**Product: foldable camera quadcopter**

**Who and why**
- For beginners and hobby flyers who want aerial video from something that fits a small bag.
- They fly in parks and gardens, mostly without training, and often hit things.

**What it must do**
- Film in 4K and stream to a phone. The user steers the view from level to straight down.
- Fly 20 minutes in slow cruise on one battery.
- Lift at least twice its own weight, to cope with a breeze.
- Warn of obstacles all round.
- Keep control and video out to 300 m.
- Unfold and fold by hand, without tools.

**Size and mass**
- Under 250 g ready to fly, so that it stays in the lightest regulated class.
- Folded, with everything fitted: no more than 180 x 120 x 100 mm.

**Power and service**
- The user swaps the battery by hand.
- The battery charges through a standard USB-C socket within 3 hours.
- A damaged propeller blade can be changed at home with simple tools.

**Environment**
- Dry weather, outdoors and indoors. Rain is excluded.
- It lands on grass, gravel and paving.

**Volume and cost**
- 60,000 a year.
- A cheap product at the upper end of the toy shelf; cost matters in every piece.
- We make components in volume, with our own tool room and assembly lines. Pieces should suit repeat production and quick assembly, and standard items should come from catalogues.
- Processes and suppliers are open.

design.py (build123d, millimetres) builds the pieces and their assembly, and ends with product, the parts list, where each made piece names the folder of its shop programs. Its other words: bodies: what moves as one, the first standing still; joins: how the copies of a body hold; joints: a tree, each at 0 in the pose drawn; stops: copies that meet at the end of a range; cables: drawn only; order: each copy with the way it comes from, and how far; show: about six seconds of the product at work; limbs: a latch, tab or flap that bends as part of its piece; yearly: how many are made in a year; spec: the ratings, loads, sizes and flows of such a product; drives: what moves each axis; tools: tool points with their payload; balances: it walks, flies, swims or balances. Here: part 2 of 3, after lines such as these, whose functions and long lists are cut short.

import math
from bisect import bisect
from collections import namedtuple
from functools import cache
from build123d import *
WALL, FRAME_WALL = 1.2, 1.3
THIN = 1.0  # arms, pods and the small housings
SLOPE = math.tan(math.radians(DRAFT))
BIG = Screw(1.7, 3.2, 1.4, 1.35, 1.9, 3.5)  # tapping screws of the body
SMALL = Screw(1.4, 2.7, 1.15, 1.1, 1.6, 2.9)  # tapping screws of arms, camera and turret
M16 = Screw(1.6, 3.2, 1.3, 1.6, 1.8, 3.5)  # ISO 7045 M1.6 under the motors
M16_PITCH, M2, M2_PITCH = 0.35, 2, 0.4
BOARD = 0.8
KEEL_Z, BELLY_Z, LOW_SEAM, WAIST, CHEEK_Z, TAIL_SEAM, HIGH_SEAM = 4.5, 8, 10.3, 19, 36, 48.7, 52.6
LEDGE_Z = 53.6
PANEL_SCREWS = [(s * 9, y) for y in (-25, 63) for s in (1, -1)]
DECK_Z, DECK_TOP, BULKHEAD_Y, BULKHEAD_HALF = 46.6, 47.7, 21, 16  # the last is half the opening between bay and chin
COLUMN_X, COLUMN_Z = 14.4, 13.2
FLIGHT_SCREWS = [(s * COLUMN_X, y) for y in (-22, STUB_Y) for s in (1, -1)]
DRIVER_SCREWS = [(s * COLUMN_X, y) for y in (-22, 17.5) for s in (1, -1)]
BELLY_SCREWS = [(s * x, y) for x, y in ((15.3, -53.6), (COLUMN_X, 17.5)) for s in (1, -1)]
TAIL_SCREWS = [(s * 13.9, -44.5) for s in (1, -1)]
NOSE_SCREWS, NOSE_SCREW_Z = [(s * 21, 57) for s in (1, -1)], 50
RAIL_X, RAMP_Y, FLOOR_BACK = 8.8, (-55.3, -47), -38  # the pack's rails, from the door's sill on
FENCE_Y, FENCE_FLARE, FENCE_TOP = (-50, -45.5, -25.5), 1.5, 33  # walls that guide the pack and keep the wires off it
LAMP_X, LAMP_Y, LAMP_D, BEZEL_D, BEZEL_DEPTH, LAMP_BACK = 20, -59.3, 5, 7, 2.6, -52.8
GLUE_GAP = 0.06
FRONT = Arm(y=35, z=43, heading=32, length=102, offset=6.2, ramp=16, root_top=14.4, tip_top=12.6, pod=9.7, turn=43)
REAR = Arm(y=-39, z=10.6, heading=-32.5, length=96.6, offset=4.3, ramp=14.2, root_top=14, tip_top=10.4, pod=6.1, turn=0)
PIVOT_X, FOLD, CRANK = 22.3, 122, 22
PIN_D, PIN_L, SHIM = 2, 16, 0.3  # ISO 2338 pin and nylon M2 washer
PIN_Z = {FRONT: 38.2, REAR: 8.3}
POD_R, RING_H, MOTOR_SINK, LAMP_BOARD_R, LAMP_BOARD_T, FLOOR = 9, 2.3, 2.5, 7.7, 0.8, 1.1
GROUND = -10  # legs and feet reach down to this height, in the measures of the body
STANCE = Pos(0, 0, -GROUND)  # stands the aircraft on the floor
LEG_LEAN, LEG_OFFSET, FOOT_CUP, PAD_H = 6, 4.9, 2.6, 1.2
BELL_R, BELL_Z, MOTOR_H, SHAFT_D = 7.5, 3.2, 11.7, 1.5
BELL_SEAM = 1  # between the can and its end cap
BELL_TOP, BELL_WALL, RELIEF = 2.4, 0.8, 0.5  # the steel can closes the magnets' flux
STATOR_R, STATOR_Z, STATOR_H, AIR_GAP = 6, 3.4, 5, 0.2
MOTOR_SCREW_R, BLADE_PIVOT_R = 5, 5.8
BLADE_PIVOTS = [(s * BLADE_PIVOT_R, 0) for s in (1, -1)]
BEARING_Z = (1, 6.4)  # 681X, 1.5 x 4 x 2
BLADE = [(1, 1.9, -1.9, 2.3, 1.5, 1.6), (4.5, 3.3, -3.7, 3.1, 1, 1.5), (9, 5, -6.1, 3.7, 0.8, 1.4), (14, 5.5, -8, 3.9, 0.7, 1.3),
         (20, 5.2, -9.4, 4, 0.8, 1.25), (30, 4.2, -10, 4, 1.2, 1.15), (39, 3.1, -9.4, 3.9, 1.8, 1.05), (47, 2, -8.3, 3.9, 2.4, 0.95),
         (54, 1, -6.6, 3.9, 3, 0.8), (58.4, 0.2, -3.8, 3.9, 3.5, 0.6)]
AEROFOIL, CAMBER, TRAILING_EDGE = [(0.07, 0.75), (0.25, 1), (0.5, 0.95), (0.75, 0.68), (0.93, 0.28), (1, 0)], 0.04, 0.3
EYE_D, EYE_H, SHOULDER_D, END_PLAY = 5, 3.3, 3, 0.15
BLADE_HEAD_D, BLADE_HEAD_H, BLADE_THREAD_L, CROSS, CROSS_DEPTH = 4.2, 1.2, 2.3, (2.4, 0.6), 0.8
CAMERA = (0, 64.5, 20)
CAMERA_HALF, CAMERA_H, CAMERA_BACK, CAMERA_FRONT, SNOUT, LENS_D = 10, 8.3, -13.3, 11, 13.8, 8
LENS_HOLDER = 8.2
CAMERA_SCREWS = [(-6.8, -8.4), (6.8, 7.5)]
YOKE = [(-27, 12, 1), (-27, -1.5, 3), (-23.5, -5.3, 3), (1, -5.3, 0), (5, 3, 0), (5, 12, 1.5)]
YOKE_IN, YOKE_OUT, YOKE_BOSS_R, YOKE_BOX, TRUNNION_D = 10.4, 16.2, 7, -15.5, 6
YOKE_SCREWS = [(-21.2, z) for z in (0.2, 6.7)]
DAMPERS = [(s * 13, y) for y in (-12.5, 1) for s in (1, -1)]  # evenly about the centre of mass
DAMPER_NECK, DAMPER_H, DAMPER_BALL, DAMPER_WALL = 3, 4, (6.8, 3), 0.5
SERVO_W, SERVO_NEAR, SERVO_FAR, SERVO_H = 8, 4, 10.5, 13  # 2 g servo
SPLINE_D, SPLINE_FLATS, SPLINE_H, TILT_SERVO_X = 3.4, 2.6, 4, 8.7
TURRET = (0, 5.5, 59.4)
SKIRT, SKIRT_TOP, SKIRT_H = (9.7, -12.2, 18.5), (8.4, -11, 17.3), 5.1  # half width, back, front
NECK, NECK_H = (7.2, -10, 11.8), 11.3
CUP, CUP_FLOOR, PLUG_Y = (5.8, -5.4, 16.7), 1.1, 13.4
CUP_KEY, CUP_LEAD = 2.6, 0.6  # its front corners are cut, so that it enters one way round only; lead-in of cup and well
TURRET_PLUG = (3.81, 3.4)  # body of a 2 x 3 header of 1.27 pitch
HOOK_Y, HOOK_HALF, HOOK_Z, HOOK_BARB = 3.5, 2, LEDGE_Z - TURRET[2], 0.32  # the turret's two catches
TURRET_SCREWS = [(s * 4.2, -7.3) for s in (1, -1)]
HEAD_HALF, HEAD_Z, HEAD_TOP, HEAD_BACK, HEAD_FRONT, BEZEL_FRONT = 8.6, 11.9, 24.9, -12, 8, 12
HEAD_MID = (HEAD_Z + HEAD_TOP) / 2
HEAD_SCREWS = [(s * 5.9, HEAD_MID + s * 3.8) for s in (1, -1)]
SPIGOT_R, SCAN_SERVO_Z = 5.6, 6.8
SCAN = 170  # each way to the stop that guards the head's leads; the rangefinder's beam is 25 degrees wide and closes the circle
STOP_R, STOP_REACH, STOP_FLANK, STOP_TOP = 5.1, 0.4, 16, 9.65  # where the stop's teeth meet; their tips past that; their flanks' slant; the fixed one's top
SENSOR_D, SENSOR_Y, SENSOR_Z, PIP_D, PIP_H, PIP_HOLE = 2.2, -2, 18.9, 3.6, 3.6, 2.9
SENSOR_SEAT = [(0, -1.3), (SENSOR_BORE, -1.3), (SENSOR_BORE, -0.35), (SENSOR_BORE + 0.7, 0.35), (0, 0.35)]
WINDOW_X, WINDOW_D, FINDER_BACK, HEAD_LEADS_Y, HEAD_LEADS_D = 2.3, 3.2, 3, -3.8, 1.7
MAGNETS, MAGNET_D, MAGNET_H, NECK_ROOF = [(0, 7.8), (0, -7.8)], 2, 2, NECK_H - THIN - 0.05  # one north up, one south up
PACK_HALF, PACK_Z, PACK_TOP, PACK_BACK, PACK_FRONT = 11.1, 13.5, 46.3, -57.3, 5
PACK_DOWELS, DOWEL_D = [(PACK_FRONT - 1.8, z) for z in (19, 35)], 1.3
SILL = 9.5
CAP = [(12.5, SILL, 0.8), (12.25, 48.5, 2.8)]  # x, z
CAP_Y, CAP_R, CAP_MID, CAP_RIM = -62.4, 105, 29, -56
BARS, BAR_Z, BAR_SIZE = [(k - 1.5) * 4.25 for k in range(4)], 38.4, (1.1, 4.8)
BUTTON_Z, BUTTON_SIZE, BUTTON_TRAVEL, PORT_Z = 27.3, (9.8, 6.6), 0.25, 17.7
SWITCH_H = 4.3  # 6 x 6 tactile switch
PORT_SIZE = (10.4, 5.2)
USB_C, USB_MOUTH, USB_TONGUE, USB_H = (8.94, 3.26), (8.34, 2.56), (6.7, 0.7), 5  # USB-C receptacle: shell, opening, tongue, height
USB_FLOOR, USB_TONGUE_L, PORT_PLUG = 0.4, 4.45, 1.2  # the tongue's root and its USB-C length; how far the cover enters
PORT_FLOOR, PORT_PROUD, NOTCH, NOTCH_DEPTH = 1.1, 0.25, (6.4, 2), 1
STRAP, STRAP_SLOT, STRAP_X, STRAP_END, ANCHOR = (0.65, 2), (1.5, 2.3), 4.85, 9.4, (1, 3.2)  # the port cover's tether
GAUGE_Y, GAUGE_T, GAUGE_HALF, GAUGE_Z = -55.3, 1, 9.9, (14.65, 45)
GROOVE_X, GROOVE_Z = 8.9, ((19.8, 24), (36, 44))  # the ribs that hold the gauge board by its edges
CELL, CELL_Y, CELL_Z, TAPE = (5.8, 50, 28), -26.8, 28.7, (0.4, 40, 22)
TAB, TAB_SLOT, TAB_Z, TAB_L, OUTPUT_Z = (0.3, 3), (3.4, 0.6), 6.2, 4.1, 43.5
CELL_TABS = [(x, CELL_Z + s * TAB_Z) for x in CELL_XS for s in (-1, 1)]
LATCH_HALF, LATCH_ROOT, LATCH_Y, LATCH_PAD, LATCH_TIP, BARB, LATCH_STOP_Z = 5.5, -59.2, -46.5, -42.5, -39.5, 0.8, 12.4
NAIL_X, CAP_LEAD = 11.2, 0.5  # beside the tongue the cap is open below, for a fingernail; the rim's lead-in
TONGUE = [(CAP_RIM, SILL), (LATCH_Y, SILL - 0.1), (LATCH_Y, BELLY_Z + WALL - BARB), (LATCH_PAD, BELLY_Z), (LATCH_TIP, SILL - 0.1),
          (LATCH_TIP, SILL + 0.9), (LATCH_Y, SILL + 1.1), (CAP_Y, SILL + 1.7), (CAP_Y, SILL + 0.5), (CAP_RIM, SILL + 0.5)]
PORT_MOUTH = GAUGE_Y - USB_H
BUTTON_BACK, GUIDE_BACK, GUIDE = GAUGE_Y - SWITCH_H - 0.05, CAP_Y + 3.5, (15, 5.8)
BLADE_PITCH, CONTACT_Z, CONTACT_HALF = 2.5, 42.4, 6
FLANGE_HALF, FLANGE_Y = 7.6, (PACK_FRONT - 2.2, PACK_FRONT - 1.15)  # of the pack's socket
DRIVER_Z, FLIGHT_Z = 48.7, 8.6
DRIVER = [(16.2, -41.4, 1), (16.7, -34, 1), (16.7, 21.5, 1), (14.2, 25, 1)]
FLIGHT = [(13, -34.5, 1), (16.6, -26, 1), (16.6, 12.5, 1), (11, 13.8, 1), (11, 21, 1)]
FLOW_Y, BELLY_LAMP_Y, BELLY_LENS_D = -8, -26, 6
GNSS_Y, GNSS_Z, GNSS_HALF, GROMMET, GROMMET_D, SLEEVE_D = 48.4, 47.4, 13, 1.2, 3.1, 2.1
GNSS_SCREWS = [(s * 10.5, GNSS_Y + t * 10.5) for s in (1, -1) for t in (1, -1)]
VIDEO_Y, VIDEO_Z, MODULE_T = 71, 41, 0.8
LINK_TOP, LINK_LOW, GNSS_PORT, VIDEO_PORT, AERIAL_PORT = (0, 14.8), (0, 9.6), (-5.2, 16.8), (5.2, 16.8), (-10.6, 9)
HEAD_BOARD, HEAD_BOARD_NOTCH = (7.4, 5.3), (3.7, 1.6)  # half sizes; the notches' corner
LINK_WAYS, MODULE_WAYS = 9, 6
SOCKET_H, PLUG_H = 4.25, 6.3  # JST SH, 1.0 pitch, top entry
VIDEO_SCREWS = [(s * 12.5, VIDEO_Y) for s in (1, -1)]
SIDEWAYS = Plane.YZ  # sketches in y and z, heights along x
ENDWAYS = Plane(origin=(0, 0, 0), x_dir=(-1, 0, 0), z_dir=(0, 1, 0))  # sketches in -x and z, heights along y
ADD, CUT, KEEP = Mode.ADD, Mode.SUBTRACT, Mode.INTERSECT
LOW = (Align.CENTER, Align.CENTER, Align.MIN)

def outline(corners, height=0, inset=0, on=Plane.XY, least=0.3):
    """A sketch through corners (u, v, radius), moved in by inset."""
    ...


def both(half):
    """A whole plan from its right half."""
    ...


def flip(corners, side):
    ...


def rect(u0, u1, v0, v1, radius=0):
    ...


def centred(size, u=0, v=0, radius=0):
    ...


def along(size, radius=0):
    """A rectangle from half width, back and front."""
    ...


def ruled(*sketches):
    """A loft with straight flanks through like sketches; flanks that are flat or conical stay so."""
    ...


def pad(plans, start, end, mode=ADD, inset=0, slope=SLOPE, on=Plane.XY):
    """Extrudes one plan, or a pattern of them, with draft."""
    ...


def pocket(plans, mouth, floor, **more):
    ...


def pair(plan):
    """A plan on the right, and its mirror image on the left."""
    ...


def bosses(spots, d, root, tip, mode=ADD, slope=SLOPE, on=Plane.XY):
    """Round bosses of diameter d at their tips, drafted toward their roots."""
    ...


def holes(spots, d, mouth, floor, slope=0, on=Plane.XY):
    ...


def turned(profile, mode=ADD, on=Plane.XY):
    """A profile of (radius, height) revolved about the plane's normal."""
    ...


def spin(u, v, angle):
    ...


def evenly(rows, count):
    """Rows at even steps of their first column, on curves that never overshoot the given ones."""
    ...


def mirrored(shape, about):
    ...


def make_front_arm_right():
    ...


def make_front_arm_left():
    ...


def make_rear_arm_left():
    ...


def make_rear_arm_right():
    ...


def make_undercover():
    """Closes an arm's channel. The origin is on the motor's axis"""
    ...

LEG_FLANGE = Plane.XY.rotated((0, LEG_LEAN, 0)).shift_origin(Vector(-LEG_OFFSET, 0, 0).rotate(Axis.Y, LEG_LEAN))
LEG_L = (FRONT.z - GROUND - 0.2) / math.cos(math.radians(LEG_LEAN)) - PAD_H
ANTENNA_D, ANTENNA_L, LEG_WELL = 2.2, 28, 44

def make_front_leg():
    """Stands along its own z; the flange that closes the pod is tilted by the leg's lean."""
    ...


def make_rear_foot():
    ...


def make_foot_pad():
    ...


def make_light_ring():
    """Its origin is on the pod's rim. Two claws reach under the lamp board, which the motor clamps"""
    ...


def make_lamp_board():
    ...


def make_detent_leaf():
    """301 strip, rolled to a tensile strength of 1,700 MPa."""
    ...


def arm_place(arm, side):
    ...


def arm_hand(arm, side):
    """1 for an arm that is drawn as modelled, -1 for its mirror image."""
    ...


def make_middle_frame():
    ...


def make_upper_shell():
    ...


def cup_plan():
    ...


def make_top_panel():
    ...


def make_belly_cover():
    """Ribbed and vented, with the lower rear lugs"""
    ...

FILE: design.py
def make_bay_floor():
    """The pack slides on it between two flared walls, and the flight board hangs under it"""
    under, inner, (mouth, throat, end) = COLUMN_Z - THIN, PACK_HALF + 0.2, FENCE_Y
    face = [(inner + FENCE_FLARE, mouth), (inner, throat), (inner, end)]
    back = [(x + WALL + 0.15, y) for x, y in face[::-1]]
    with BuildPart() as part:
        with BuildSketch(Plane.XY.offset(under)):
            add(outline(rect(-10.8, 10.8, FLOOR_BACK, PACK_FRONT, 2)))
            for plan in pair([(RAIL_X + 0.9, throat, 0), *face[:1], *back[::-1], (RAIL_X + 0.9, end)]):
                add(outline(plan))
            for _, y in FLIGHT_SCREWS[::2]:
                with Locations((0, y)):
                    SlotCenterToCenter(2 * COLUMN_X, 4.4)
            for y0, y1 in ((-35, -25), (-19, -1)):
                add(outline(rect(-6.5, 6.5, y0, y1, 2)), mode=CUT)
        extrude(amount=THIN)
        pad(pair(rect(RAIL_X - 0.8, RAIL_X + 0.8, FLOOR_BACK + 0.3, PACK_FRONT - 1, 0.5)), COLUMN_Z, PACK_Z, slope=1)
        pad(pair([*face, *back]), COLUMN_Z, FENCE_TOP, slope=0.0095)
        bosses(FLIGHT_SCREWS, 3.8, under, FLIGHT_Z + BOARD)
        holes(FLIGHT_SCREWS, BIG.clear, COLUMN_Z, FLIGHT_Z)
    return part.part


def make_lamp_bezel():
    bore, rim = (LAMP_D + GLUE_GAP) / 2, (BEZEL_D - GLUE_GAP) / 2
    with BuildPart() as part:
        turned([(bore, 0), (rim, 0), (rim, 0.3 - BEZEL_DEPTH), (rim - 0.2, -BEZEL_DEPTH), (bore, -BEZEL_DEPTH)])
    return part.part


def make_belly_lens():
    """Its collar stands round the lamp, and the flight board keeps it in"""
    r, collar = BELLY_LENS_D / 2 - 0.05, FLIGHT_Z - KEEL_Z - WALL - 0.1
    with BuildPart() as part:
        turned([(0, -1.7), (r - 0.3, -1.7), (r, -1.4), (r, 0), (r + 0.8, 0), (r + 0.8, 1), (r + 0.1, 1), (r, collar), (r - 1, collar), (r - 1.2, -0.3), (0, -0.3)])
    return part.part


# ================================================================ blades
def blade_rows():
    return evenly(BLADE, 19)


def camber_line(row):
    """An arc across the blade from leading to trailing edge."""
    x, lead, trail, z_lead, z_trail, _ = row
    return Edge.make_three_point_arc((x, lead, z_lead), (x, (lead + trail) / 2, (z_lead + z_trail) / 2 + CAMBER * (lead - trail)), (x, trail, z_trail))


@cache
def make_blade_ccw():
    def aerofoil(row):
        middle = camber_line(row)
        upper, lower = ([middle @ t + Vector(0, 0, s * (share * row[-1] + t * t * TRAILING_EDGE) / 2) for t, share in AEROFOIL] for s in (1, -1))
        points = [*upper[::-1], middle @ 0, *lower]
        return Face(Wire([Edge.make_spline(points, parameters=list(range(len(points)))), Edge.make_line(lower[-1], upper[-1])]))
    with BuildPart() as part:
        loft([aerofoil(row) for row in blade_rows()])
        with Locations((0, 0, END_PLAY / 3)):
            Cylinder(EYE_D / 2, EYE_H, align=LOW)
        holes([(0, 0)], SHOULDER_D + 0.2, 0, EYE_H + 1)
    return part.part


def make_blade_cw():
    return mirrored(make_blade_ccw(), Plane.XZ)


def make_blade_screw():
    """Class 8.8. Its shoulder seats on the bell, at z = 0, and leaves the blade free; 160 N of its 600 N of preload keep that seat shut at full speed."""
    under = EYE_H + END_PLAY
    with BuildPart() as part:
        turned([(0, -BLADE_THREAD_L), (M2 / 2, -BLADE_THREAD_L), (M2 / 2, 0), (SHOULDER_D / 2, 0), (SHOULDER_D / 2, under),
                (BLADE_HEAD_D / 2, under), (BLADE_HEAD_D / 2, under + BLADE_HEAD_H, 0.4), (0, under + BLADE_HEAD_H)])
        with BuildSketch(Plane.XY.offset(under + BLADE_HEAD_H)):
            Rectangle(*CROSS)
            Rectangle(*CROSS, rotation=90)
        extrude(amount=-CROSS_DEPTH, mode=CUT)
    return part.part


# ================================================================ camera
def camera_half():
    """The upper half of the housing, without its screw bosses"""
    plan = rect(-CAMERA_HALF, CAMERA_HALF, CAMERA_BACK, CAMERA_FRONT, 3.6)
    with BuildPart() as room:
        pad(plan, 0, CAMERA_H - THIN, inset=THIN + 0.05)
        fillet(room.faces().sort_by(Axis.Z)[-1].edges(), 2)
    with BuildPart() as part:
        pad(plan, 0, CAMERA_H)
        fillet(part.faces().sort_by(Axis.Z)[-1].edges(), 3)
        turned([(0, 9), (5.4, 9), (5.2, SNOUT - 0.6), (LENS_D / 2, SNOUT), (0, SNOUT)], on=ENDWAYS)
        split(bisect_by=Plane.XY)
        add(room.part, mode=CUT)
        for y in (-7.5, 1.5):  # the servo's cradle
            pad(rect(-2.5, 6.5, y - 0.6, y + 0.6), CAMERA_H - 0.5, SERVO_W / 2)
        pad(rect(-3.3, 3.3, SERVO_NEAR + 1.45, SERVO_NEAR + 2.65), CAMERA_H - 0.5, LENS_HOLDER / 2)  # keys the lens holder
        holes([(0, 0)], LENS_D, 9, SNOUT, on=ENDWAYS)
        holes([(0, 0)], SPLINE_D + 0.8, 8, 11, on=SIDEWAYS)
        holes([(0, 0)], TRUNNION_D + 0.2, -8, -11, on=SIDEWAYS)
    return part.part


def camera_bosses(d):
    with BuildPart() as outside:
        pad(rect(-CAMERA_HALF, CAMERA_HALF, CAMERA_BACK, CAMERA_FRONT, 3.6), 0, CAMERA_H - 0.5, inset=0.5)
        fillet(outside.faces().sort_by(Axis.Z)[-1].edges(), 2.5)
    with BuildPart() as part:
        bosses(CAMERA_SCREWS, d, CAMERA_H, 0)
        add(outside.part, mode=KEEP)
    return part.part


def make_camera_top():
    with BuildPart() as part:
        add(camera_half())
        add(camera_bosses(4.6))
        holes(CAMERA_SCREWS, SMALL.pilot, 0, 4.6)
    return part.part


def make_camera_bottom():
    with BuildPart() as part:
        add(camera_half())
        add(camera_bosses(4.6))
        holes(CAMERA_SCREWS, SMALL.seat, CAMERA_H, 1.2, SLOPE)
        holes(CAMERA_SCREWS, SMALL.clear, 0, 1.2)
        mirror(about=Plane.XY, mode=Mode.REPLACE)
    return part.part


def spline_plan(play=0):
    """The servo's output: round, with two flats."""
    return centred((SPLINE_FLATS + play, SPLINE_D + play), radius=1 + play / 2)


def yoke_half():
    """The right half: a side plate with its rim, and half of the box behind the camera."""
    plate = YOKE_OUT - THIN - 0.1
    box = [*YOKE[:3], (YOKE_BOX, YOKE[2][1], 1), (YOKE_BOX, YOKE[0][1], 1)]
    with BuildPart() as part:
        pad(YOKE, YOKE_OUT, YOKE_IN, on=SIDEWAYS)
        pad(box, YOKE_IN, 0, inset=SLOPE * (YOKE_OUT - YOKE_IN), on=SIDEWAYS)
        turned([(0, YOKE_IN), (YOKE_BOSS_R - 0.08, YOKE_IN), (YOKE_BOSS_R, YOKE_OUT), (YOKE_BOSS_R - 0.1, YOKE_OUT + 1.5, 0.8), (0, YOKE_OUT + 1.5)], on=SIDEWAYS)
        pocket(box, 0, plate, inset=THIN + 0.2, on=SIDEWAYS)
        pocket([(YOKE_BOX - 1.2, -5.3), *YOKE[3:], (YOKE_BOX - 1.2, 12)], YOKE_IN, plate, inset=THIN + 0.25, on=SIDEWAYS)
        holes([(0, 0)], 2 * (YOKE_BOSS_R - 1.2), YOKE_IN, YOKE_OUT + 0.4, SLOPE, SIDEWAYS)
        holes(DAMPERS[::2], DAMPER_NECK, 13, 10.4)
        pocket(rect(-3, 3, -25.3, -21, 1), 13, 10.4, slope=0)
    return part.part


def make_yoke_right():
    with BuildPart() as part:
        add(yoke_half())
        bosses([(0, 0)], 6, YOKE_OUT + 1, YOKE_IN, on=SIDEWAYS)
        pocket([(v, u, r) for u, v, r in spline_plan(0.06)], YOKE_IN, TILT_SERVO_X + SPLINE_H, slope=0, on=SIDEWAYS)
        holes([(0, 0)], SMALL.seat, YOKE_OUT + 2, TILT_SERVO_X + SPLINE_H + 2, on=SIDEWAYS)
        holes([(0, 0)], SMALL.clear, YOKE_OUT, YOKE_IN, on=SIDEWAYS)
        bosses(YOKE_SCREWS, 4.9, YOKE_OUT - 0.5, 0, on=SIDEWAYS)
        holes(YOKE_SCREWS, SMALL.seat, YOKE_OUT, 1.2, SLOPE, SIDEWAYS)
        holes(YOKE_SCREWS, SMALL.clear, 0, 1.2, on=SIDEWAYS)
    return part.part


def make_yoke_left():
    with BuildPart() as part:
        add(yoke_half())
        bosses([(0, 0)], TRUNNION_D - 0.03, YOKE_OUT + 1, CAMERA_HALF - 1.4, on=SIDEWAYS)  # the hollow trunnion, slotted for the leads
        holes([(0, 0)], TRUNNION_D - 2.1, CAMERA_HALF - 1.4, YOKE_OUT + 0.4, SLOPE, SIDEWAYS)
        pocket(rect(-3.6, 0, -1.4, 1.4), CAMERA_HALF - 1.4, YOKE_OUT + 0.4, on=SIDEWAYS)
        pocket(rect(YOKE_BOX - 1.8, YOKE_BOX + 0.6, -3.1, 0), 0, YOKE_OUT - THIN - 0.1, on=SIDEWAYS)
        bosses(YOKE_SCREWS, 3, YOKE_OUT - 0.5, 0, on=SIDEWAYS)
        holes(YOKE_SCREWS, SMALL.pilot, 0, 4.6, on=SIDEWAYS)
        mirror(about=Plane.YZ, mode=Mode.REPLACE)
    return part.part


def make_damper():
    """A hollow ball of 30 Shore A between two necks; a head lies behind the yoke's top and behind the nose's floor.
    Four carry the camera at 45 Hz upright and 34 Hz sideways, against the rotors' 145 Hz"""
    neck, end, r, top = DAMPER_NECK / 2, DAMPER_H / 2, DAMPER_BALL[0] / 2, DAMPER_BALL[1] / 2
    bore, head = neck - DAMPER_WALL, end + WALL
    upper = [(r, top, top - 0.05), (neck + 0.4, top), (neck + 0.4, end), (neck, end), (neck, head), (neck + 0.5, head), (neck + 0.5, head + 0.3), (neck - 0.1, head + 1.1), (bore, head + 1.1),
             (bore, top - DAMPER_WALL), (r - DAMPER_WALL, top - DAMPER_WALL, top - DAMPER_WALL - 0.05)]
    with BuildPart() as part:
        turned([*upper, *[(c[0], -c[1], *c[2:]) for c in upper[::-1]]])
    return part.part


# ================================================================ turret
@cache
def turret_skin(inset=0):
    with BuildPart() as skin:
        add(ruled(outline(along(SKIRT, 2.2), 0, inset), outline(along(SKIRT_TOP, 2), SKIRT_H - inset, inset - 0.25 * inset)))
        if not inset:
            fillet(skin.faces().sort_by(Axis.Z)[-1].edges(), 0.6)
        pad(along(NECK, 2), SKIRT_H - 1.5, NECK_H - inset, inset=inset)
    return skin.part


def stop_tooth(way, root):
    """Plan of a tooth of the scan's stop: the head's (1) points outward in front, the base's (-1) inward behind."""
    half = (180 - SCAN) / 2
    r, x = spin(STOP_R, 0, half)
    return both([(x + (at - r) * math.tan(math.radians(half - way * STOP_FLANK)), way * at) for at in (root, STOP_R + way * STOP_REACH)])


def neck_bore():
    """The bush of the head's spigot; it runs out in a cone above the stop's tooth."""
    bore = SPIGOT_R + 0.15
    return [(0, NECK_H), (bore, NECK_H), (bore, NECK_ROOF), (bore - 0.05, STOP_TOP), (0, STOP_TOP)]


def make_turret_base():
    with BuildPart() as part:
        add(turret_skin())
        add(turret_skin(THIN + 0.05), mode=CUT)
        for s in (1, -1):
            pad(flip(rect(2.6, 6.7, -9.5, -5.7, 1), s), NECK_H - 0.5, 2.4)
            pad(flip(rect(1.4, 2.5, 7, 11.2), s), NECK_H - 0.5, SCAN_SERVO_Z)  # these hold the servo down
        bosses(MAGNETS, MAGNET_D + 1.9, NECK_H - 0.5, NECK_ROOF - MAGNET_H)
        pad(stop_tooth(-1, SPIGOT_R + 0.8), NECK_H - 0.5, NECK_ROOF - MAGNET_H)
        holes(MAGNETS, MAGNET_D + GLUE_GAP, NECK_ROOF - MAGNET_H, NECK_ROOF)
        holes(TURRET_SCREWS, SMALL.pilot, 2.4, 7)
        turned(neck_bore(), CUT)
    return part.part


def hook_slots():
    """Plans of the slots that free a tongue in each side of the turret's cup."""
    return [plan for end in (1, -1) for plan in pair(rect(SERVO_W / 2 - 0.5, CUP[0] + 0.5, HOOK_Y + end * HOOK_HALF, HOOK_Y + end * (HOOK_HALF + 1)))]


def make_turret_foot():
    """Closes the base, and plugs into the panel; the barbs of two tongues hold it there with some 8 N"""
    floor, wall = SCAN_SERVO_Z - SERVO_H, CUP[0] - 0.2
    crest = CUP[0] - SLOPE * -HOOK_Z + HOOK_BARB
    barb = [(wall - 0.8, HOOK_Z), (wall, HOOK_Z), (crest, HOOK_Z - 0.5), (crest, HOOK_Z - 0.65), (wall, floor - CUP_FLOOR), (wall - 0.8, floor - CUP_FLOOR)]
    with BuildPart() as part:
        pad(along(SKIRT, 2.2), 0, THIN, inset=THIN + 0.15, slope=0.25)
        add(ruled(*[outline(cup_plan(), z, 0.1 - SLOPE * z + lead) for z, lead in ((0, 0), (floor - CUP_FLOOR + CUP_LEAD, 0), (floor - CUP_FLOOR, CUP_LEAD))]))
        bosses(TURRET_SCREWS, 4.2, 0.5, 2.4)
        pocket(cup_plan(), THIN, floor, inset=THIN + 0.2)
        pad([rect(-wall + 0.5, wall - 0.5, SERVO_FAR + 0.05, SERVO_FAR + 1.25), *[plan for y in (-2, 8.6) for plan in pair(rect(SERVO_W / 2 + 0.05, wall - 0.5, y - 0.6, y + 0.6))]], floor - 0.5, -1)  # the servo's seat
        pocket(hook_slots(), floor - CUP_FLOOR, 0, slope=0)
        pocket(pair(rect(SERVO_W / 2 - 0.5, wall - 1.08, HOOK_Y - HOOK_HALF, HOOK_Y + HOOK_HALF)), floor - CUP_FLOOR, floor, slope=0)
        for plan in pair(barb):
            extrude(outline(plan, HOOK_Y, on=ENDWAYS), HOOK_HALF, both=True)
        pocket(centred(TURRET_PLUG, 0, PLUG_Y), floor, floor - CUP_FLOOR, inset=-GLUE_GAP / 2, slope=0)
        holes(TURRET_SCREWS, SMALL.seat, 0, 1.3)
        holes(TURRET_SCREWS, SMALL.clear, 2.4, 1.3)
    return part.part


HEAD_PLAN = rect(-HEAD_HALF, HEAD_HALF, HEAD_Z, HEAD_TOP, 2.6)


def make_turret_head():
    hub = SCAN_SERVO_Z + SPLINE_H
    with BuildPart() as part:
        pad(HEAD_PLAN, HEAD_FRONT, HEAD_BACK, inset=-0.15, slope=0.0095, on=ENDWAYS)
        fillet(part.faces().sort_by(Axis.Y)[0].edges(), 0.5)
        bosses([(0, 0)], 2 * SPIGOT_R, HEAD_Z + 0.5, NECK_H - 1.3, slope=0)  # runs in the neck
        bosses([(0, 0)], 5.4, NECK_H - 1.3, SCAN_SERVO_Z + 0.5, slope=0)
        pad(stop_tooth(1, 2), NECK_H - 1, NECK_ROOF - MAGNET_H)
        pocket(HEAD_PLAN, HEAD_FRONT, HEAD_BACK + 1.1, inset=0.9, slope=0.0095, on=ENDWAYS)
        for s, (x, z) in zip((1, -1), HEAD_SCREWS):  # the screws' bosses fill two corners
            corner = [(-1.85, -1.85, 2.1), (2.1, -1.85, 0), (2.1, 2.1, 1.7), (-1.85, 2.1, 0)]
            pad([(-x - s * u, z + s * v, r) for u, v, r in corner], HEAD_BACK + 0.5, HEAD_FRONT, slope=0.0095, on=ENDWAYS)
            pad(centred((1.4, 2.2), s * 5.2, HEAD_MID + s * 5), HEAD_BACK + 0.5, FINDER_BACK - BOARD - 0.05, slope=0.0095, on=ENDWAYS)  # backs the head board
        holes([(-x, z) for x, z in HEAD_SCREWS], SMALL.pilot, HEAD_FRONT, HEAD_FRONT - 4, on=ENDWAYS)
        pocket(spline_plan(0.06), SCAN_SERVO_Z, hub, slope=0)
        holes([(0, 0)], SMALL.clear, hub, HEAD_Z + 1.5)
        holes([(0, 0)], SMALL.seat, HEAD_Z + 1.5, HEAD_Z + 0.8)
        holes([(0, HEAD_LEADS_Y)], HEAD_LEADS_D, SCAN_SERVO_Z + 2, HEAD_Z + 1.5)  # way of the sensors' leads
        holes([(0, 0)], PIP_HOLE, HEAD_TOP + 1, HEAD_TOP - 1.5)
        for place in sensor_places():
            turned(SENSOR_SEAT, CUT, Plane(place))
    return part.part


def sensor_places():
    return [Pos(HEAD_HALF, SENSOR_Y, SENSOR_Z) * Rot(0, 90, 0), Pos(-HEAD_HALF, SENSOR_Y, SENSOR_Z) * Rot(0, -90, 0), Pos(0, HEAD_BACK, SENSOR_Z) * Rot(90, 0, 0)]


def make_turret_bezel():
    screws = [(-x, z) for x, z in HEAD_SCREWS]
    with BuildPart() as part:
        pad(HEAD_PLAN, HEAD_FRONT, BEZEL_FRONT, inset=-0.4, on=ENDWAYS)
        fillet(part.faces().sort_by(Axis.Y)[-1].edges(), 1)
        pocket(HEAD_PLAN, HEAD_FRONT, BEZEL_FRONT - 1.2, inset=0.9, on=ENDWAYS)
        bosses(screws, 4.4, BEZEL_FRONT - 0.8, HEAD_FRONT, on=ENDWAYS)
        holes(screws, SMALL.seat, BEZEL_FRONT, HEAD_FRONT + 1.6, on=ENDWAYS)
        holes(screws, SMALL.clear, HEAD_FRONT, HEAD_FRONT + 1.6, on=ENDWAYS)
        holes([(s * WINDOW_X, HEAD_MID) for s in (1, -1)], WINDOW_D, BEZEL_FRONT, HEAD_FRONT, on=ENDWAYS)
    return part.part


def make_turret_pip():
    """A soft plug with a barb: it closes the hole through which the head is screwed to its servo."""
    neck = PIP_HOLE / 2
    with BuildPart() as part:
        turned([(0, -2.2), (neck - 0.3, -2.2), (neck + 0.35, -1.4), (neck + 0.35, -1.15), (neck, -1.15), (neck, 0), (PIP_D / 2, 0), (PIP_D / 2 - 0.12, PIP_H, 0.6), (0.6, PIP_H), (0.55, PIP_H - 0.8), (0, PIP_H - 0.8)])
    return part.part


# ================================================================ battery pack
def tail_face(depth, mode):
    """The domed tail face, or a surface depth behind it."""
    add(Solid.make_sphere(CAP_R - depth, Plane((0, CAP_Y + CAP_R, CAP_MID), x_dir=(0, 1, 0), z_dir=(0, 0, 1))), mode=mode)


PACK_SIDE = rect(PACK_BACK - 3, PACK_FRONT, PACK_Z, PACK_TOP, 1.5)

def pack_half():
    """The right half of the case, without its dowels"""
    with BuildPart() as part:
        pad(PACK_SIDE, 0, PACK_HALF, on=SIDEWAYS)
        chamfer(part.faces().sort_by(Axis.X)[-1].edges(), 0.5)
        pocket(PACK_SIDE, 0, PACK_HALF - THIN, inset=THIN, on=SIDEWAYS)
        for s, height, reach in ((1, 20, 4), (-1, 7, 3.3)):  # ribs that keep the cells in place
            pad(centred((THIN, height), CELL_Y + s * (CELL[1] / 2 + 0.7), CELL_Z), PACK_HALF - 0.5, PACK_HALF - reach, on=SIDEWAYS)
        pad(centred((WALL, 5), CELL_Y + CELL[1] / 2 + 0.7, CELL_Z + CELL[2] / 2 - 2.6), PACK_HALF - 0.5, 0, on=SIDEWAYS)  # parts them from the socket
        pad([rect(y, y + THIN, *z) for y in (GAUGE_Y - THIN - 0.05, GAUGE_Y + GAUGE_T + 0.05) for z in GROOVE_Z], PACK_HALF - 0.5, GROOVE_X, on=SIDEWAYS)
        pad(rect(FLANGE_Y[0] - 1.3, FLANGE_Y[0] - 0.02, CONTACT_Z - 2.5, PACK_TOP - 0.5), PACK_HALF - 0.5, CONTACT_HALF + 0.1, on=SIDEWAYS)  # backs the socket's flange against the blades
        pad(rect(LATCH_TIP - 1.2, LATCH_TIP, LATCH_STOP_Z, PACK_Z + 0.5), 0, LATCH_HALF, on=SIDEWAYS)  # keeps the latch from being bent too far
        pad([rect(y - 1.7, PACK_FRONT - 0.5, z - 1.7, z + 1.7) for y, z in PACK_DOWELS], PACK_HALF - 0.7, 0, on=SIDEWAYS)
        pocket(rect(PACK_FRONT - 2, PACK_FRONT + 1, CONTACT_Z - 2.1, CONTACT_Z + 2.1), 0, CONTACT_HALF, inset=-0.07, on=SIDEWAYS)
        pocket(rect(PACK_BACK - 5, PACK_BACK, 0, 60), 0, PACK_HALF, slope=0, on=SIDEWAYS)
    return part.part


def make_pack_right():
    with BuildPart() as part:
        add(pack_half())
        holes(PACK_DOWELS, DOWEL_D + 0.06, 0, 2.5, on=SIDEWAYS)
    return part.part


def make_pack_left():
    with BuildPart() as part:
        add(pack_half())
        dowel = [(0, 0.5), (DOWEL_D / 2, 0.5), (DOWEL_D / 2, -1.5), (DOWEL_D / 2 - 0.15, -1.8), (0, -1.8)]
        for y, z in PACK_DOWELS:
            turned(dowel, on=SIDEWAYS.shift_origin((0, y, z)))
        mirror(about=Plane.YZ, mode=Mode.REPLACE)
    return part.part


def nail_slots():
    pad(pair(rect(LATCH_HALF + 0.4, NAIL_X, SILL - 1, SILL + 2)), CAP_RIM, CAP_Y, on=ENDWAYS)


def make_pack_cap():
    with BuildPart() as latch:  # a tongue with a barb that drops into the belly's window
        extrude(outline(TONGUE, on=SIDEWAYS), LATCH_HALF + 1, both=True)
        pad(rect(-LATCH_HALF, LATCH_HALF, BELLY_Z - 1, SILL + 3), CAP_Y, LATCH_TIP, KEEP, inset=-SLOPE * (CAP_RIM - CAP_Y), on=ENDWAYS)
        tail_face(0.6, KEEP)
    with BuildPart() as room:
        pad(both(CAP), CAP_RIM, CAP_Y, inset=THIN + 0.05, on=ENDWAYS)
        nail_slots()
        tail_face(WALL, KEEP)
    with BuildPart() as inside:  # seats of the case, gussets at the tongue's root, and the collar that steadies the socket
        for z in (PACK_Z + 0.5, PACK_TOP - 0.3):
            pad(centred((23.4, THIN + 0.1), 0, z), CAP_Y, PACK_BACK, on=ENDWAYS)
        pad([rect(x - 0.5, x + 0.5, SILL + 1, PACK_Z + 0.5) for x in (-4.5, 0, 4.5)], CAP_Y, LATCH_ROOT, on=ENDWAYS)
        pad(centred(PORT_SIZE, 0, PORT_Z, 2.2), CAP_Y, PORT_MOUTH + PORT_FLOOR, inset=-1.25, on=ENDWAYS)
        tail_face(0.6, KEEP)
    with BuildPart() as part:
        pad(both(CAP), CAP_RIM, CAP_Y - 1, on=ENDWAYS)
        pad(both([(CAP[0][0], 0, 0), CAP[1]]), CAP_RIM - 8, CAP_RIM, KEEP, inset=CAP_LEAD - 8 * 0.6, slope=0.6, on=ENDWAYS)
        tail_face(0, KEEP)
        add(room.part, mode=CUT)
        add(inside.part)
        for x in BARS:
            pocket(centred(BAR_SIZE, x, BAR_Z, 0.45), CAP_Y, CAP_Y + 2.4, inset=-0.08, slope=0, on=ENDWAYS)
        pocket(centred(BUTTON_SIZE, 0, BUTTON_Z, 1.2), CAP_Y, CAP_Y + 2, inset=-0.2, slope=0, on=ENDWAYS)
        pocket(centred(PORT_SIZE, 0, PORT_Z, 2.2), CAP_Y, PORT_MOUTH, inset=-0.15, slope=0, on=ENDWAYS)
        pocket(centred(USB_C, 0, PORT_Z, 1.55), PORT_MOUTH + PORT_FLOOR, PORT_MOUTH, inset=-0.3, slope=0.2, on=ENDWAYS)
        pocket(centred(STRAP_SLOT, -STRAP_X, PORT_Z), PORT_MOUTH + PORT_FLOOR, PORT_MOUTH, slope=0, on=ENDWAYS)
        add(latch.part)
    return part.part


def make_pack_button():
    with BuildPart() as part:
        pad(centred(BUTTON_SIZE, 0, BUTTON_Z, 1.2), BUTTON_BACK, CAP_Y, on=ENDWAYS)
        tail_face(0.05, KEEP)
        pad(centred(BUTTON_SIZE, 0, BUTTON_Z, 1.2), BUTTON_BACK, BUTTON_BACK - THIN, inset=-0.7, on=ENDWAYS)
    return part.part


def make_port_cover():
    """Plugs the USB-C socket's mouth; its notch is undercut for a fingernail. Its strap draws out by 7, until the anchor meets the cap's collar."""
    thick, (near, far), bend = STRAP[0], (STRAP_X - STRAP[0] / 2, STRAP_X + STRAP[0] / 2), GAUGE_Y - 0.3
    strap = [(near, PORT_MOUTH - 0.3), (far, PORT_MOUTH - 0.3), (far, bend - thick, 0.5), (STRAP_END, bend - thick), (STRAP_END, bend), (near, bend, 0.5 + thick)]
    face = CAP_Y + (CAP_MID - PORT_Z) ** 2 / (2 * CAP_R) - PORT_PROUD
    with BuildPart() as part:
        pad(centred(PORT_SIZE, 0, PORT_Z, 2.2), PORT_MOUTH, CAP_Y - 1, on=ENDWAYS)
        tail_face(-PORT_PROUD, KEEP)
        pad(centred(USB_MOUTH, 0, PORT_Z, 1.2), PORT_MOUTH, PORT_MOUTH + PORT_PLUG, inset=-0.06, on=ENDWAYS)
        pocket(centred(USB_TONGUE, 0, PORT_Z), PORT_MOUTH + PORT_PLUG, PORT_MOUTH, inset=-0.1, on=ENDWAYS)  # clears the socket's tongue
        pocket(centred(NOTCH, 0, PORT_Z, 0.9), face + NOTCH_DEPTH, face - 0.5, inset=-0.35, slope=0.35 / NOTCH_DEPTH, on=ENDWAYS)
        extrude(outline(strap, PORT_Z), STRAP[1] / 2, both=True)
        pad(centred(ANCHOR, ANCHOR[0] / 2 - STRAP_END, PORT_Z), bend, bend - thick, slope=0, on=ENDWAYS)
    return part.part


def make_light_guide():
    with BuildPart() as part:
        for x in BARS:
            pad(centred(BAR_SIZE, x, BAR_Z, 0.45), GUIDE_BACK - 0.8, CAP_Y, inset=-0.01, slope=0, on=ENDWAYS)
        tail_face(0.05, KEEP)
        pad(centred(GUIDE, 0, BAR_Z, 0.8), GUIDE_BACK, GUIDE_BACK - 1.1, on=ENDWAYS)
        pad(pair(centred((1.4, 2.4), (BARS[2] + BARS[3]) / 2, BAR_Z)), GUIDE_BACK, GAUGE_Y - 0.05, on=ENDWAYS)  # feet that stand on the gauge board
    return part.part


# ================================================================ boards
def bare_board(plan, screws, d):
    with BuildPart() as part:
        extrude(outline(plan), BOARD)
        holes(screws, d, 0, BOARD)
    return part.part


GAUGE = rect(-GAUGE_HALF, GAUGE_HALF, *GAUGE_Z, 1)


def make_driver_board():
    return bare_board(both(DRIVER), DRIVER_SCREWS, BIG.clear)


def make_flight_board():
    return bare_board(both(FLIGHT), FLIGHT_SCREWS, BIG.clear)


def make_gauge_board():
    with BuildPart() as part:
        with BuildSketch():
            add(outline(GAUGE))
            with Locations(CELL_TABS):
                SlotOverall(*TAB_SLOT, rotation=90, mode=CUT)
        extrude(amount=GAUGE_T)
    return part.part


def make_head_board():
    """Stands behind the rangefinder, notched round the bezel's bosses; its origin is in its middle"""
    (u, v), (nu, nv) = HEAD_BOARD, HEAD_BOARD_NOTCH
    half = [(u, -v, 1.8), (u, nv, 0.4), (nu, nv, 1), (nu, v, 0.4)]
    with BuildPart() as part:
        extrude(outline([*half, *[(-x, -y, r) for x, y, r in half]]), BOARD)
    return part.part


# ================================================================ bought pieces
def pan_screw(screw, length, pointed=True):
    r, tip = screw.d / 2, (0.15, 0.8 * screw.d) if pointed else (0.6, 0.2)
    with BuildPart() as part:
        turned([(0, -length), (tip[0], -length), (r, tip[1] - length), (r, 0), (screw.head / 2, 0), (screw.head / 2, screw.height * 0.6), (screw.head / 3, screw.height), (0, screw.height)])
        pocket([centred((screw.d, 0.4)), centred((0.4, screw.d))], screw.height, screw.height * 0.35, slope=0)
    return part.part


def make_hinge_pin():
    with BuildPart() as part:
        Cylinder(PIN_D / 2, PIN_L, align=LOW)
        chamfer(part.edges().filter_by(GeomType.CIRCLE), 0.2)
    return part.part


def ring(bore, outside, height):
    with BuildPart() as part:
        Cylinder(outside / 2, height, align=LOW)
        Hole(bore / 2)
    return part.part


def make_motor_base():
    """1205 outrunner; the origin is on its mounting face."""
    with BuildPart() as part:
        with BuildSketch():
            SlotCenterToCenter(2 * MOTOR_SCREW_R, 3, rotation=90)
            Circle(3)
        extrude(amount=2.4)
        Cylinder(2.4, BEARING_Z[1] + 2, align=LOW)
        turned([(0, 0), (2, 0), (2, BEARING_Z[0] + 2), (1.7, BEARING_Z[0] + 2), (1.7, BEARING_Z[1]), (2, BEARING_Z[1]), (2, MOTOR_H), (0, MOTOR_H)], CUT)
        holes([(0, s * MOTOR_SCREW_R) for s in (1, -1)], M16.d, 0, 2.4)
    return part.part


@cache
def make_motor_stator():
    with BuildPart() as part:
        with BuildSketch(Plane.XY.offset(STATOR_Z)):
            Circle(STATOR_R)
            Circle(STATOR_R - 0.5, mode=CUT)
            with PolarLocations(STATOR_R - 0.2, 9, 20):
                Rectangle(1.2, 0.8, mode=CUT)
            Circle(2.9)
            with PolarLocations(4.2, 9):
                Rectangle(3, 0.9)
            Circle(2.4, mode=CUT)
        extrude(amount=STATOR_H)
    return part.part


def make_motor_windings():
    with BuildPart() as part:
        with BuildSketch(Plane.XY.offset(STATOR_Z - 0.6)):
            with PolarLocations(0, 9):
                Polygon((3, -0.9), (5.2, -1.6), (5.2, 1.6), (3, 0.9), align=None)
        extrude(amount=STATOR_H + 1.2)
        turned([(3.2, 2.55), (4, 2.55), (4, 3), (3.2, 3)])  # the links between the coils
        add(make_motor_stator(), mode=CUT)
    return part.part


def make_motor_bell():
    top, seam_z = MOTOR_H - BELL_TOP, MOTOR_H - BELL_SEAM
    with BuildPart() as part:
        turned([(BELL_R - BELL_WALL, BELL_Z), (BELL_R, BELL_Z), (BELL_R, MOTOR_H - 0.15), (BELL_R - 0.15, MOTOR_H), (0, MOTOR_H), (0, 0.2), (SHAFT_D / 2 - 0.01, 0.2),
                (SHAFT_D / 2 - 0.01, BEARING_Z[1] + 2.05), (1.1, BEARING_Z[1] + 2.05), (1.6, top), (BELL_R - BELL_WALL, top)])
        turned([(BELL_R, seam_z - 0.15), (BELL_R, seam_z + 0.15), (BELL_R - 0.15, seam_z)], CUT)
        with BuildSketch(Plane.XY.offset(top)):  # windows between the spokes and the bar that carries the blades
            Circle(BELL_R - 0.9)
            Circle(2.3, mode=CUT)
            Rectangle(2 * BELL_R, 4, mode=CUT)
            for angle in (65, 115):
                Rectangle(2 * BELL_R, 1, rotation=angle, mode=CUT)
        extrude(amount=BELL_TOP, mode=CUT)
        holes(BLADE_PIVOTS, M2, MOTOR_H, top)
        holes(BLADE_PIVOTS, M2 + 0.1, MOTOR_H, MOTOR_H - RELIEF)  # takes the run-out of the blade screw's thread
        holes([(0, 0)], SHAFT_D, MOTOR_H, MOTOR_H - 0.3)
    return part.part


def make_motor_magnets():
    with BuildPart() as part:
        with BuildSketch(Plane.XY.offset(STATOR_Z)):
            Circle(BELL_R - BELL_WALL)
            Circle(STATOR_R + AIR_GAP, mode=CUT)
            with PolarLocations(STATOR_R + AIR_GAP, 12):
                Rectangle(0.7, 0.6, mode=CUT)
        extrude(amount=STATOR_H)
    return part.part


def make_servo_case():
    """Its output stands on the origin, along z."""
    with BuildPart() as part:
        pad(rect(-SERVO_W / 2, SERVO_W / 2, -SERVO_NEAR, SERVO_FAR, 0.6), 0, -SERVO_H, slope=0)
        holes([(0, 0)], SPLINE_D + 0.06, 0, -3)
    return part.part


def make_servo_output():
    with BuildPart() as part:
        bosses([(0, 0)], SPLINE_D, 0.3, -2.95, slope=0)
        pad(spline_plan(), 0.3, SPLINE_H, slope=0)
        holes([(0, 0)], SMALL.pilot, SPLINE_H, 0.2)
    return part.part


def make_camera_module():
    """M7 lens of 110 degrees on its sensor board, about the tilt axis."""
    with BuildPart() as part:
        pad(centred((9, 9), radius=0.5), SERVO_NEAR + 0.6, SERVO_NEAR + 1.4, slope=0, on=ENDWAYS)
        pad(centred((LENS_HOLDER, LENS_HOLDER), radius=1), SERVO_NEAR + 1.4, 7.6, slope=0, on=ENDWAYS)
        turned([(0, 7.6), (LENS_D / 2 + 0.01, 7.6), (LENS_D / 2 + 0.01, SNOUT - 0.2), (2.6, SNOUT - 0.2), (2, SNOUT - 0.8), (0, SNOUT - 0.4)], on=ENDWAYS)
    return part.part


def make_rangefinder():
    with BuildPart() as part:
        pad(centred((8.2, 7), 0, HEAD_MID, 2.2), FINDER_BACK, BEZEL_FRONT - 1.25, slope=0, on=ENDWAYS)
        bosses([(s * WINDOW_X, HEAD_MID) for s in (1, -1)], WINDOW_D - 0.1, HEAD_FRONT, BEZEL_FRONT - 0.3, slope=0, on=ENDWAYS)
    return part.part


def make_side_sensor():
    with BuildPart() as part:
        turned([(0, -3), (SENSOR_D / 2, -3), (SENSOR_D / 2, -0.1, 0.5), (0, -0.1)])
    return part.part


TURRET_PINS = [(x * 1.27, y * 1.27) for x in (-1, 0, 1) for y in (-0.5, 0.5)]  # 2 x 3 header, 1.27 pitch
TURRET_SOCKET_H = TURRET[2] + SCAN_SERVO_Z - SERVO_H - CUP_FLOOR - DRIVER_Z - BOARD - 0.2


def make_turret_plug():
    with BuildPart() as part:
        pad(centred(TURRET_PLUG), 0, 2.5, slope=0)
        pad([centred((0.4, 0.4), *pin) for pin in TURRET_PINS], -2, 4, slope=0)
    return part.part


def make_turret_socket():
    with BuildPart() as part:
        pad(centred((4.2, 3.2)), 0, TURRET_SOCKET_H, slope=0)
        pocket([centred((0.42, 0.42), *pin) for pin in TURRET_PINS], 0.3, TURRET_SOCKET_H, slope=0)
    return part.part


CONTACTS, KEY_X = [(k - 1.5) * BLADE_PITCH for k in range(4)], 5.1


def make_battery_blades():
    with BuildPart() as part:
        pad(rect(-CONTACT_HALF, CONTACT_HALF, PACK_FRONT + 0.1, PACK_FRONT + 5), CONTACT_Z - 2.5, DRIVER_Z, slope=0)
        pad([centred((0.6, 2.6), x, CONTACT_Z) for x in CONTACTS], PACK_FRONT + 1, PACK_FRONT - 4, slope=0, on=ENDWAYS)
        pad(centred((0.8, 1.2), KEY_X, CONTACT_Z + 0.8), PACK_FRONT + 1, PACK_FRONT - 4.2, slope=0, on=ENDWAYS)  # the key
    return part.part


def make_pack_socket():
    with BuildPart() as part:
        pad(centred((2 * CONTACT_HALF - 0.04, 4.2), 0, CONTACT_Z), PACK_FRONT - 5, PACK_FRONT - 0.15, slope=0, on=ENDWAYS)
        pad(centred((2 * FLANGE_HALF, 4.2), 0, CONTACT_Z), *FLANGE_Y, slope=0, on=ENDWAYS)
        pocket([centred((0.66, 2.9), x, CONTACT_Z) for x in CONTACTS], PACK_FRONT, PACK_FRONT - 4.4, slope=0, on=ENDWAYS)
        pocket(centred((1, 1.4), KEY_X, CONTACT_Z + 0.8), PACK_FRONT, PACK_FRONT - 4.4, slope=0, on=ENDWAYS)
    return part.part


def make_cell():
    with BuildPart() as part:
        Box(*CELL)
        fillet(part.edges().filter_by(Axis.Y), 1.5)
        pad([centred(TAB, 0, z) for z in (-TAB_Z, TAB_Z)], -CELL[1] / 2, -CELL[1] / 2 - TAB_L, slope=0, on=ENDWAYS)  # tabs
    return part.part


def make_cell_tape():
    with BuildPart() as part:
        Box(*TAPE)
    return part.part


def make_switch_body():
    with BuildPart() as part:
        Box(6, 6, 3.5, align=LOW)
        pad([centred((9, 0.7), 0, y) for y in (-2.25, 2.25)], 0, 0.3, slope=0)
        holes([(0, 0)], 3.7, 3.5, 2.2)
    return part.part


def make_switch_plunger():
    with BuildPart() as part:
        bosses([(0, 0)], 3.5, 2.7, SWITCH_H, slope=0)
    return part.part


def make_usb_socket():
    with BuildPart() as part:
        pad(centred(USB_C, radius=1.55), 0, USB_H, slope=0)
        pocket(centred(USB_MOUTH, radius=1.2), USB_H, USB_FLOOR, slope=0)
        pad(centred(USB_TONGUE), USB_FLOOR, USB_FLOOR + USB_TONGUE_L, slope=0)
    return part.part


def make_tail_lamp():
    with BuildPart() as part:
        turned([(0, -5), (LAMP_D / 2, -5), (LAMP_D / 2, 0.1, 0.3), (0, 0.3)])
    return part.part


def make_antenna():
    with BuildPart() as part:
        turned([(0, 0), (ANTENNA_D / 2, 0), (ANTENNA_D / 2, ANTENNA_L, 0.5), (0, ANTENNA_L)])
    return part.part


def make_flow_camera():
    with BuildPart() as part:
        pad(centred((7, 7), radius=0.5), 0, -2, slope=0)
        turned([(0, -2), (2.5, -2), (2.5, -3.8, 0.3), (1, -3.8), (0, -3.4)])
    return part.part


def make_gnss_board():
    with BuildPart() as part:
        pad(centred((2 * GNSS_HALF, 2 * GNSS_HALF), 0, GNSS_Y, 2), 0, MODULE_T, slope=0)
        pad(centred((13, 12), 0, GNSS_Y + 2), 0, -2.2, slope=0)  # the receiver's shield
        pad(centred((8, 4.2), 0, GNSS_Y - GNSS_HALF + 2.2), 0, -2.9, slope=0)  # its socket
        holes(GNSS_SCREWS, GROMMET_D, 0, MODULE_T)
    return part.part


def make_gnss_patch():
    with BuildPart() as part:
        Box(18, 18, 2, align=LOW)
        chamfer(part.edges().filter_by(Axis.Z), 2)
        pad(centred((13, 13)), 2, 2.1, slope=0)
    return part.part


def make_grommet():
    top, bore, neck = MODULE_T + GROMMET, SLEEVE_D / 2, GROMMET_D / 2
    with BuildPart() as part:
        turned([(bore, -GROMMET), (2.2, -GROMMET), (2.2, 0), (neck, 0), (neck, MODULE_T), (2.2, MODULE_T), (2.2, top), (bore, top)])
    return part.part


def make_video_board():
    with BuildPart() as part:
        pad(centred((30, 15), 0, VIDEO_Y, 1.5), 0, MODULE_T, slope=0)
        pad(centred((9, 9), 0, VIDEO_Y + 1), 0, 2, slope=0)
        pad([centred((7, 3.5), x, VIDEO_Y - 5.5) for x in (-5.5, 5.5)], 0, -2.4, slope=0)  # its sockets
        holes(VIDEO_SCREWS, SMALL.clear, 0, MODULE_T)
    return part.part


def make_heat_spreader():
    with BuildPart() as part:
        pad(centred((18, 13), 0, VIDEO_Y + 0.5), 2, 2.8, slope=0)
        pad([centred((0.8, 13), 2.15 * k, VIDEO_Y + 0.5) for k in range(-4, 5)], 2.8, 5.5, slope=0)
    return part.part


def make_aerial_socket():
    """U.FL receptacle."""
    with BuildPart() as part:
        Box(2.6, 2.6, 0.35, align=LOW)
        Cylinder(1, 1.25, align=LOW)
    return part.part


def make_aerial_plug():
    """U.FL plug; its lead leaves along y."""
    with BuildPart() as part:
        bosses([(0, 0)], 2.8, 0.4, 2.3, slope=0)
        pad(rect(-0.7, 0.7, 0, 3.4), 1, 2.2, slope=0)
        holes([(0, 0)], 1.98, 0.4, 1.25)
    return part.part


def make_magnet():
    with BuildPart() as part:
        Cylinder(MAGNET_D / 2, MAGNET_H, align=LOW)
    return part.part


def signal_socket(pins):
    with BuildPart() as part:
        Box(pins + 2, 2.9, SOCKET_H, align=LOW)
        pocket(centred((pins + 0.6, 1.9), 0, 0.1), SOCKET_H, 1.3, slope=0)
        pocket(centred((pins + 1.3, 0.6), 0, -0.4), SOCKET_H, 1.3, slope=0)  # the key
    return part.part


def signal_plug(pins):
    with BuildPart() as part:
        pad([centred((pins + 0.62, 1.92), 0, 0.1), centred((pins + 1.25, 0.55), 0, -0.4)], 1.3, SOCKET_H, slope=0)
        pad(centred((pins + 2, 2.8)), SOCKET_H, PLUG_H, slope=0)
    return part.part


# ================================================================ where things stand
UP, FROM_RIGHT, FROM_FRONT, FROM_BACK = Rot(180, 0, 0), Rot(0, 90, 0), Rot(-90, 0, 0), Rot(90, 0, 0)
# name, arm, side, angle of the blades, 1 if the rotor turns anticlockwise
Corner = namedtuple("Corner", "name arm side angle way")
CORNERS = [Corner("front right", FRONT, 1, 112, 1), Corner("front left", FRONT, -1, 71, -1), Corner("rear right", REAR, 1, 61.5, -1), Corner("rear left", REAR, -1, 120, 1)]
FRONTS, REARS = CORNERS[:2], CORNERS[2:]
AT_CAMERA, AT_TURRET = STANCE * Pos(*CAMERA), STANCE * Pos(*TURRET)
AT_TILT_SERVO = AT_CAMERA * Plane((TILT_SERVO_X, 0, 0), x_dir=(0, 0, 1), z_dir=(1, 0, 0)).location
AT_SCAN_SERVO = AT_TURRET * Pos(0, 0, SCAN_SERVO_Z)
AT_HEAD_BOARD = AT_TURRET * Pos(0, FINDER_BACK, HEAD_MID) * FROM_BACK
AT_AERIAL = STANCE * Pos(*AERIAL_PORT, FLIGHT_Z + BOARD)
AT_GAUGE = STANCE * Pos(0, GAUGE_Y + GAUGE_T, 0) * FROM_BACK
AT_SWITCH = STANCE * Pos(0, GAUGE_Y, BUTTON_Z) * FROM_BACK
LINKS = [STANCE * Pos(*LINK_TOP, DRIVER_Z) * UP, STANCE * Pos(*LINK_LOW, FLIGHT_Z + BOARD)]
PORTS = [STANCE * Pos(*port, FLIGHT_Z + BOARD) for port in (GNSS_PORT, VIDEO_PORT)]
LAMPS = [STANCE * Pos(s * LAMP_X, LAMP_Y, WAIST) * FROM_BACK for s in (1, -1)]


def at_root(c):
    return arm_place(c.arm, c.side)


def at_tip(c):
    """On the motor's axis, at the arm's underside."""
    return at_root(c) * Pos(c.arm.length, arm_hand(c.arm, c.side) * c.arm.offset)


def at_pod(c, z=0):
    return at_tip(c) * Rot(0, 0, arm_hand(c.arm, c.side) * c.arm.turn) * Pos(0, 0, z)


def at_motor(c):
    return at_pod(c, c.arm.pod - MOTOR_SINK)


def at_rotor(c):
    return Pos(at_motor(c).position) * Rot(0, 0, c.angle)


def at_blades(c):
    return [at_rotor(c) * Rot(0, 0, turn) * Pos(BLADE_PIVOT_R, 0, MOTOR_H) for turn in (0, 180)]


def at_leg(c):
    return at_pod(c) * LEG_FLANGE.location.inverse()


def at_pad(c):
    return at_leg(c) * Pos(0, 0, -LEG_L) if c.arm is FRONT else at_pod(c, GROUND + PAD_H - REAR.z)


def above(spots, z):
    return [Pos(x, y, z) for x, y in spots]


def below(spots, z):
    return [Pos(x, y, z) * UP for x, y in spots]


if __name__ == "__main__":
    body_screw, board_screw = pan_screw(BIG, 6), pan_screw(BIG, 8)
    short_screw, small_screw, long_screw = (pan_screw(SMALL, length) for length in (4, 5, 6))
    front_screw, rear_screw = pan_screw(M16, 10, False), pan_screw(M16, 8, False)
    pin, shim, leaf, undercover = make_hinge_pin(), ring(2.2, 5, SHIM), make_detent_leaf(), make_undercover()
    leg, foot, foot_pad, antenna = make_front_leg(), make_rear_foot(), make_foot_pad(), make_antenna()
    light_ring, lamp_board, bezel, lamp = make_light_ring(), make_lamp_board(), make_lamp_bezel(), make_tail_lamp()
    base, stator, windings, bell, magnets = make_motor_base(), make_motor_stator(), make_motor_windings(), make_motor_bell(), make_motor_magnets()
    bearing, clip = ring(SHAFT_D, 4, 2), ring(SHAFT_D - 0.02, 3, 0.4)
    blade_ccw, blade_cw, blade_screw = make_blade_ccw(), make_blade_cw(), make_blade_screw()
    servo, output, damper, sensor, cell, grommet = make_servo_case(), make_servo_output(), make_damper(), make_side_sensor(), make_cell(), make_grommet()
    sleeve, tape = ring(SMALL.d + 0.1, SLEEVE_D, MODULE_T + 2 * GROMMET), make_cell_tape()
    link_socket, link_plug, module_socket, module_plug = (make(ways) for ways in (LINK_WAYS, MODULE_WAYS) for make in (signal_socket, signal_plug))
    magnet = make_magnet()
    assembly = Compound(children=[
        STANCE * make_middle_frame(),  # Middle frame-1
        STANCE * make_upper_shell(),  # Upper shell-1
        STANCE * make_top_panel(),  # Top panel-1
        STANCE * make_belly_cover(),  # Belly cover-1
        STANCE * make_bay_floor(),  # Bay floor-1
        STANCE * Pos(0, BELLY_LAMP_Y, KEEL_Z + WALL) * make_belly_lens(),  # Belly lens-1
        *[place * bezel for place in LAMPS],  # Lamp bezel
        *[place * lamp for place in LAMPS],  # Tail lamp
        *[STANCE * place * body_screw for place in below(TAIL_SCREWS, DECK_Z) + below(NOSE_SCREWS, NOSE_SCREW_Z - 2)],  # Shell screw
        *[STANCE * place * body_screw for place in below(BELLY_SCREWS, COLUMN_Z - 1.2)],  # Belly screw
        *[STANCE * place * short_screw for place in below(PANEL_SCREWS, LEDGE_Z - THIN)],  # Panel screw
        STANCE * Pos(0, 0, DRIVER_Z) * make_driver_board(),  # Driver board-1
        *[STANCE * place * body_screw for place in above(DRIVER_SCREWS, DRIVER_Z + BOARD)],  # Driver board screw
        STANCE * make_battery_blades(),  # Battery blades-1
        STANCE * Pos(0, TURRET[1] + PLUG_Y, DRIVER_Z + BOARD) * make_turret_socket(),  # Turret socket-1
        STANCE * Pos(0, 0, FLIGHT_Z) * make_flight_board(),  # Flight board-1
        *[STANCE * place * board_screw for place in below(FLIGHT_SCREWS, FLIGHT_Z)],  # Flight board screw
        STANCE * Pos(0, FLOW_Y, FLIGHT_Z) * make_flow_camera(),  # Downward camera-1
        *[place * link_socket for place in LINKS],  # Link socket
        *[place * link_plug for place in LINKS],  # Link plug
        *[place * module_socket for place in PORTS],  # Module socket
        *[place * module_plug for place in PORTS],  # Module plug
        AT_AERIAL * make_aerial_socket(),  # Antenna socket-1
        AT_AERIAL * make_aerial_plug(),  # Antenna plug-1
        STANCE * Pos(0, 0, GNSS_Z) * make_gnss_board(),  # Positioning board-1
        STANCE * Pos(0, GNSS_Y, GNSS_Z + MODULE_T) * make_gnss_patch(),  # Patch antenna-1
        *[STANCE * place * grommet for place in above(GNSS_SCREWS, GNSS_Z)],  # Grommet
        *[STANCE * place * sleeve for place in above(GNSS_SCREWS, GNSS_Z - GROMMET)],  # Grommet sleeve
        *[STANCE * place * long_screw for place in above(GNSS_SCREWS, GNSS_Z + MODULE_T + GROMMET)],  # Grommet screw
        STANCE * Pos(0, 0, VIDEO_Z) * make_video_board(),  # Video board-1
        STANCE * Pos(0, 0, VIDEO_Z) * make_heat_spreader(),  # Heat spreader-1
        *[STANCE * place * short_screw for place in above(VIDEO_SCREWS, VIDEO_Z + MODULE_T)],  # Video board screw
        at_root(CORNERS[0]) * make_front_arm_right(),  # Front right arm-1
        at_root(CORNERS[1]) * make_front_arm_left(),  # Front left arm-1
        at_root(CORNERS[2]) * make_rear_arm_right(),  # Rear right arm-1
        at_root(CORNERS[3]) * make_rear_arm_left(),  # Rear left arm-1
        *[STANCE * Pos(c.side * PIVOT_X, c.arm.y, PIN_Z[c.arm]) * pin for c in CORNERS],  # Hinge pin
        *[at_root(c) * Pos(0, 0, -SHIM) * shim for c in CORNERS],  # Hinge shim
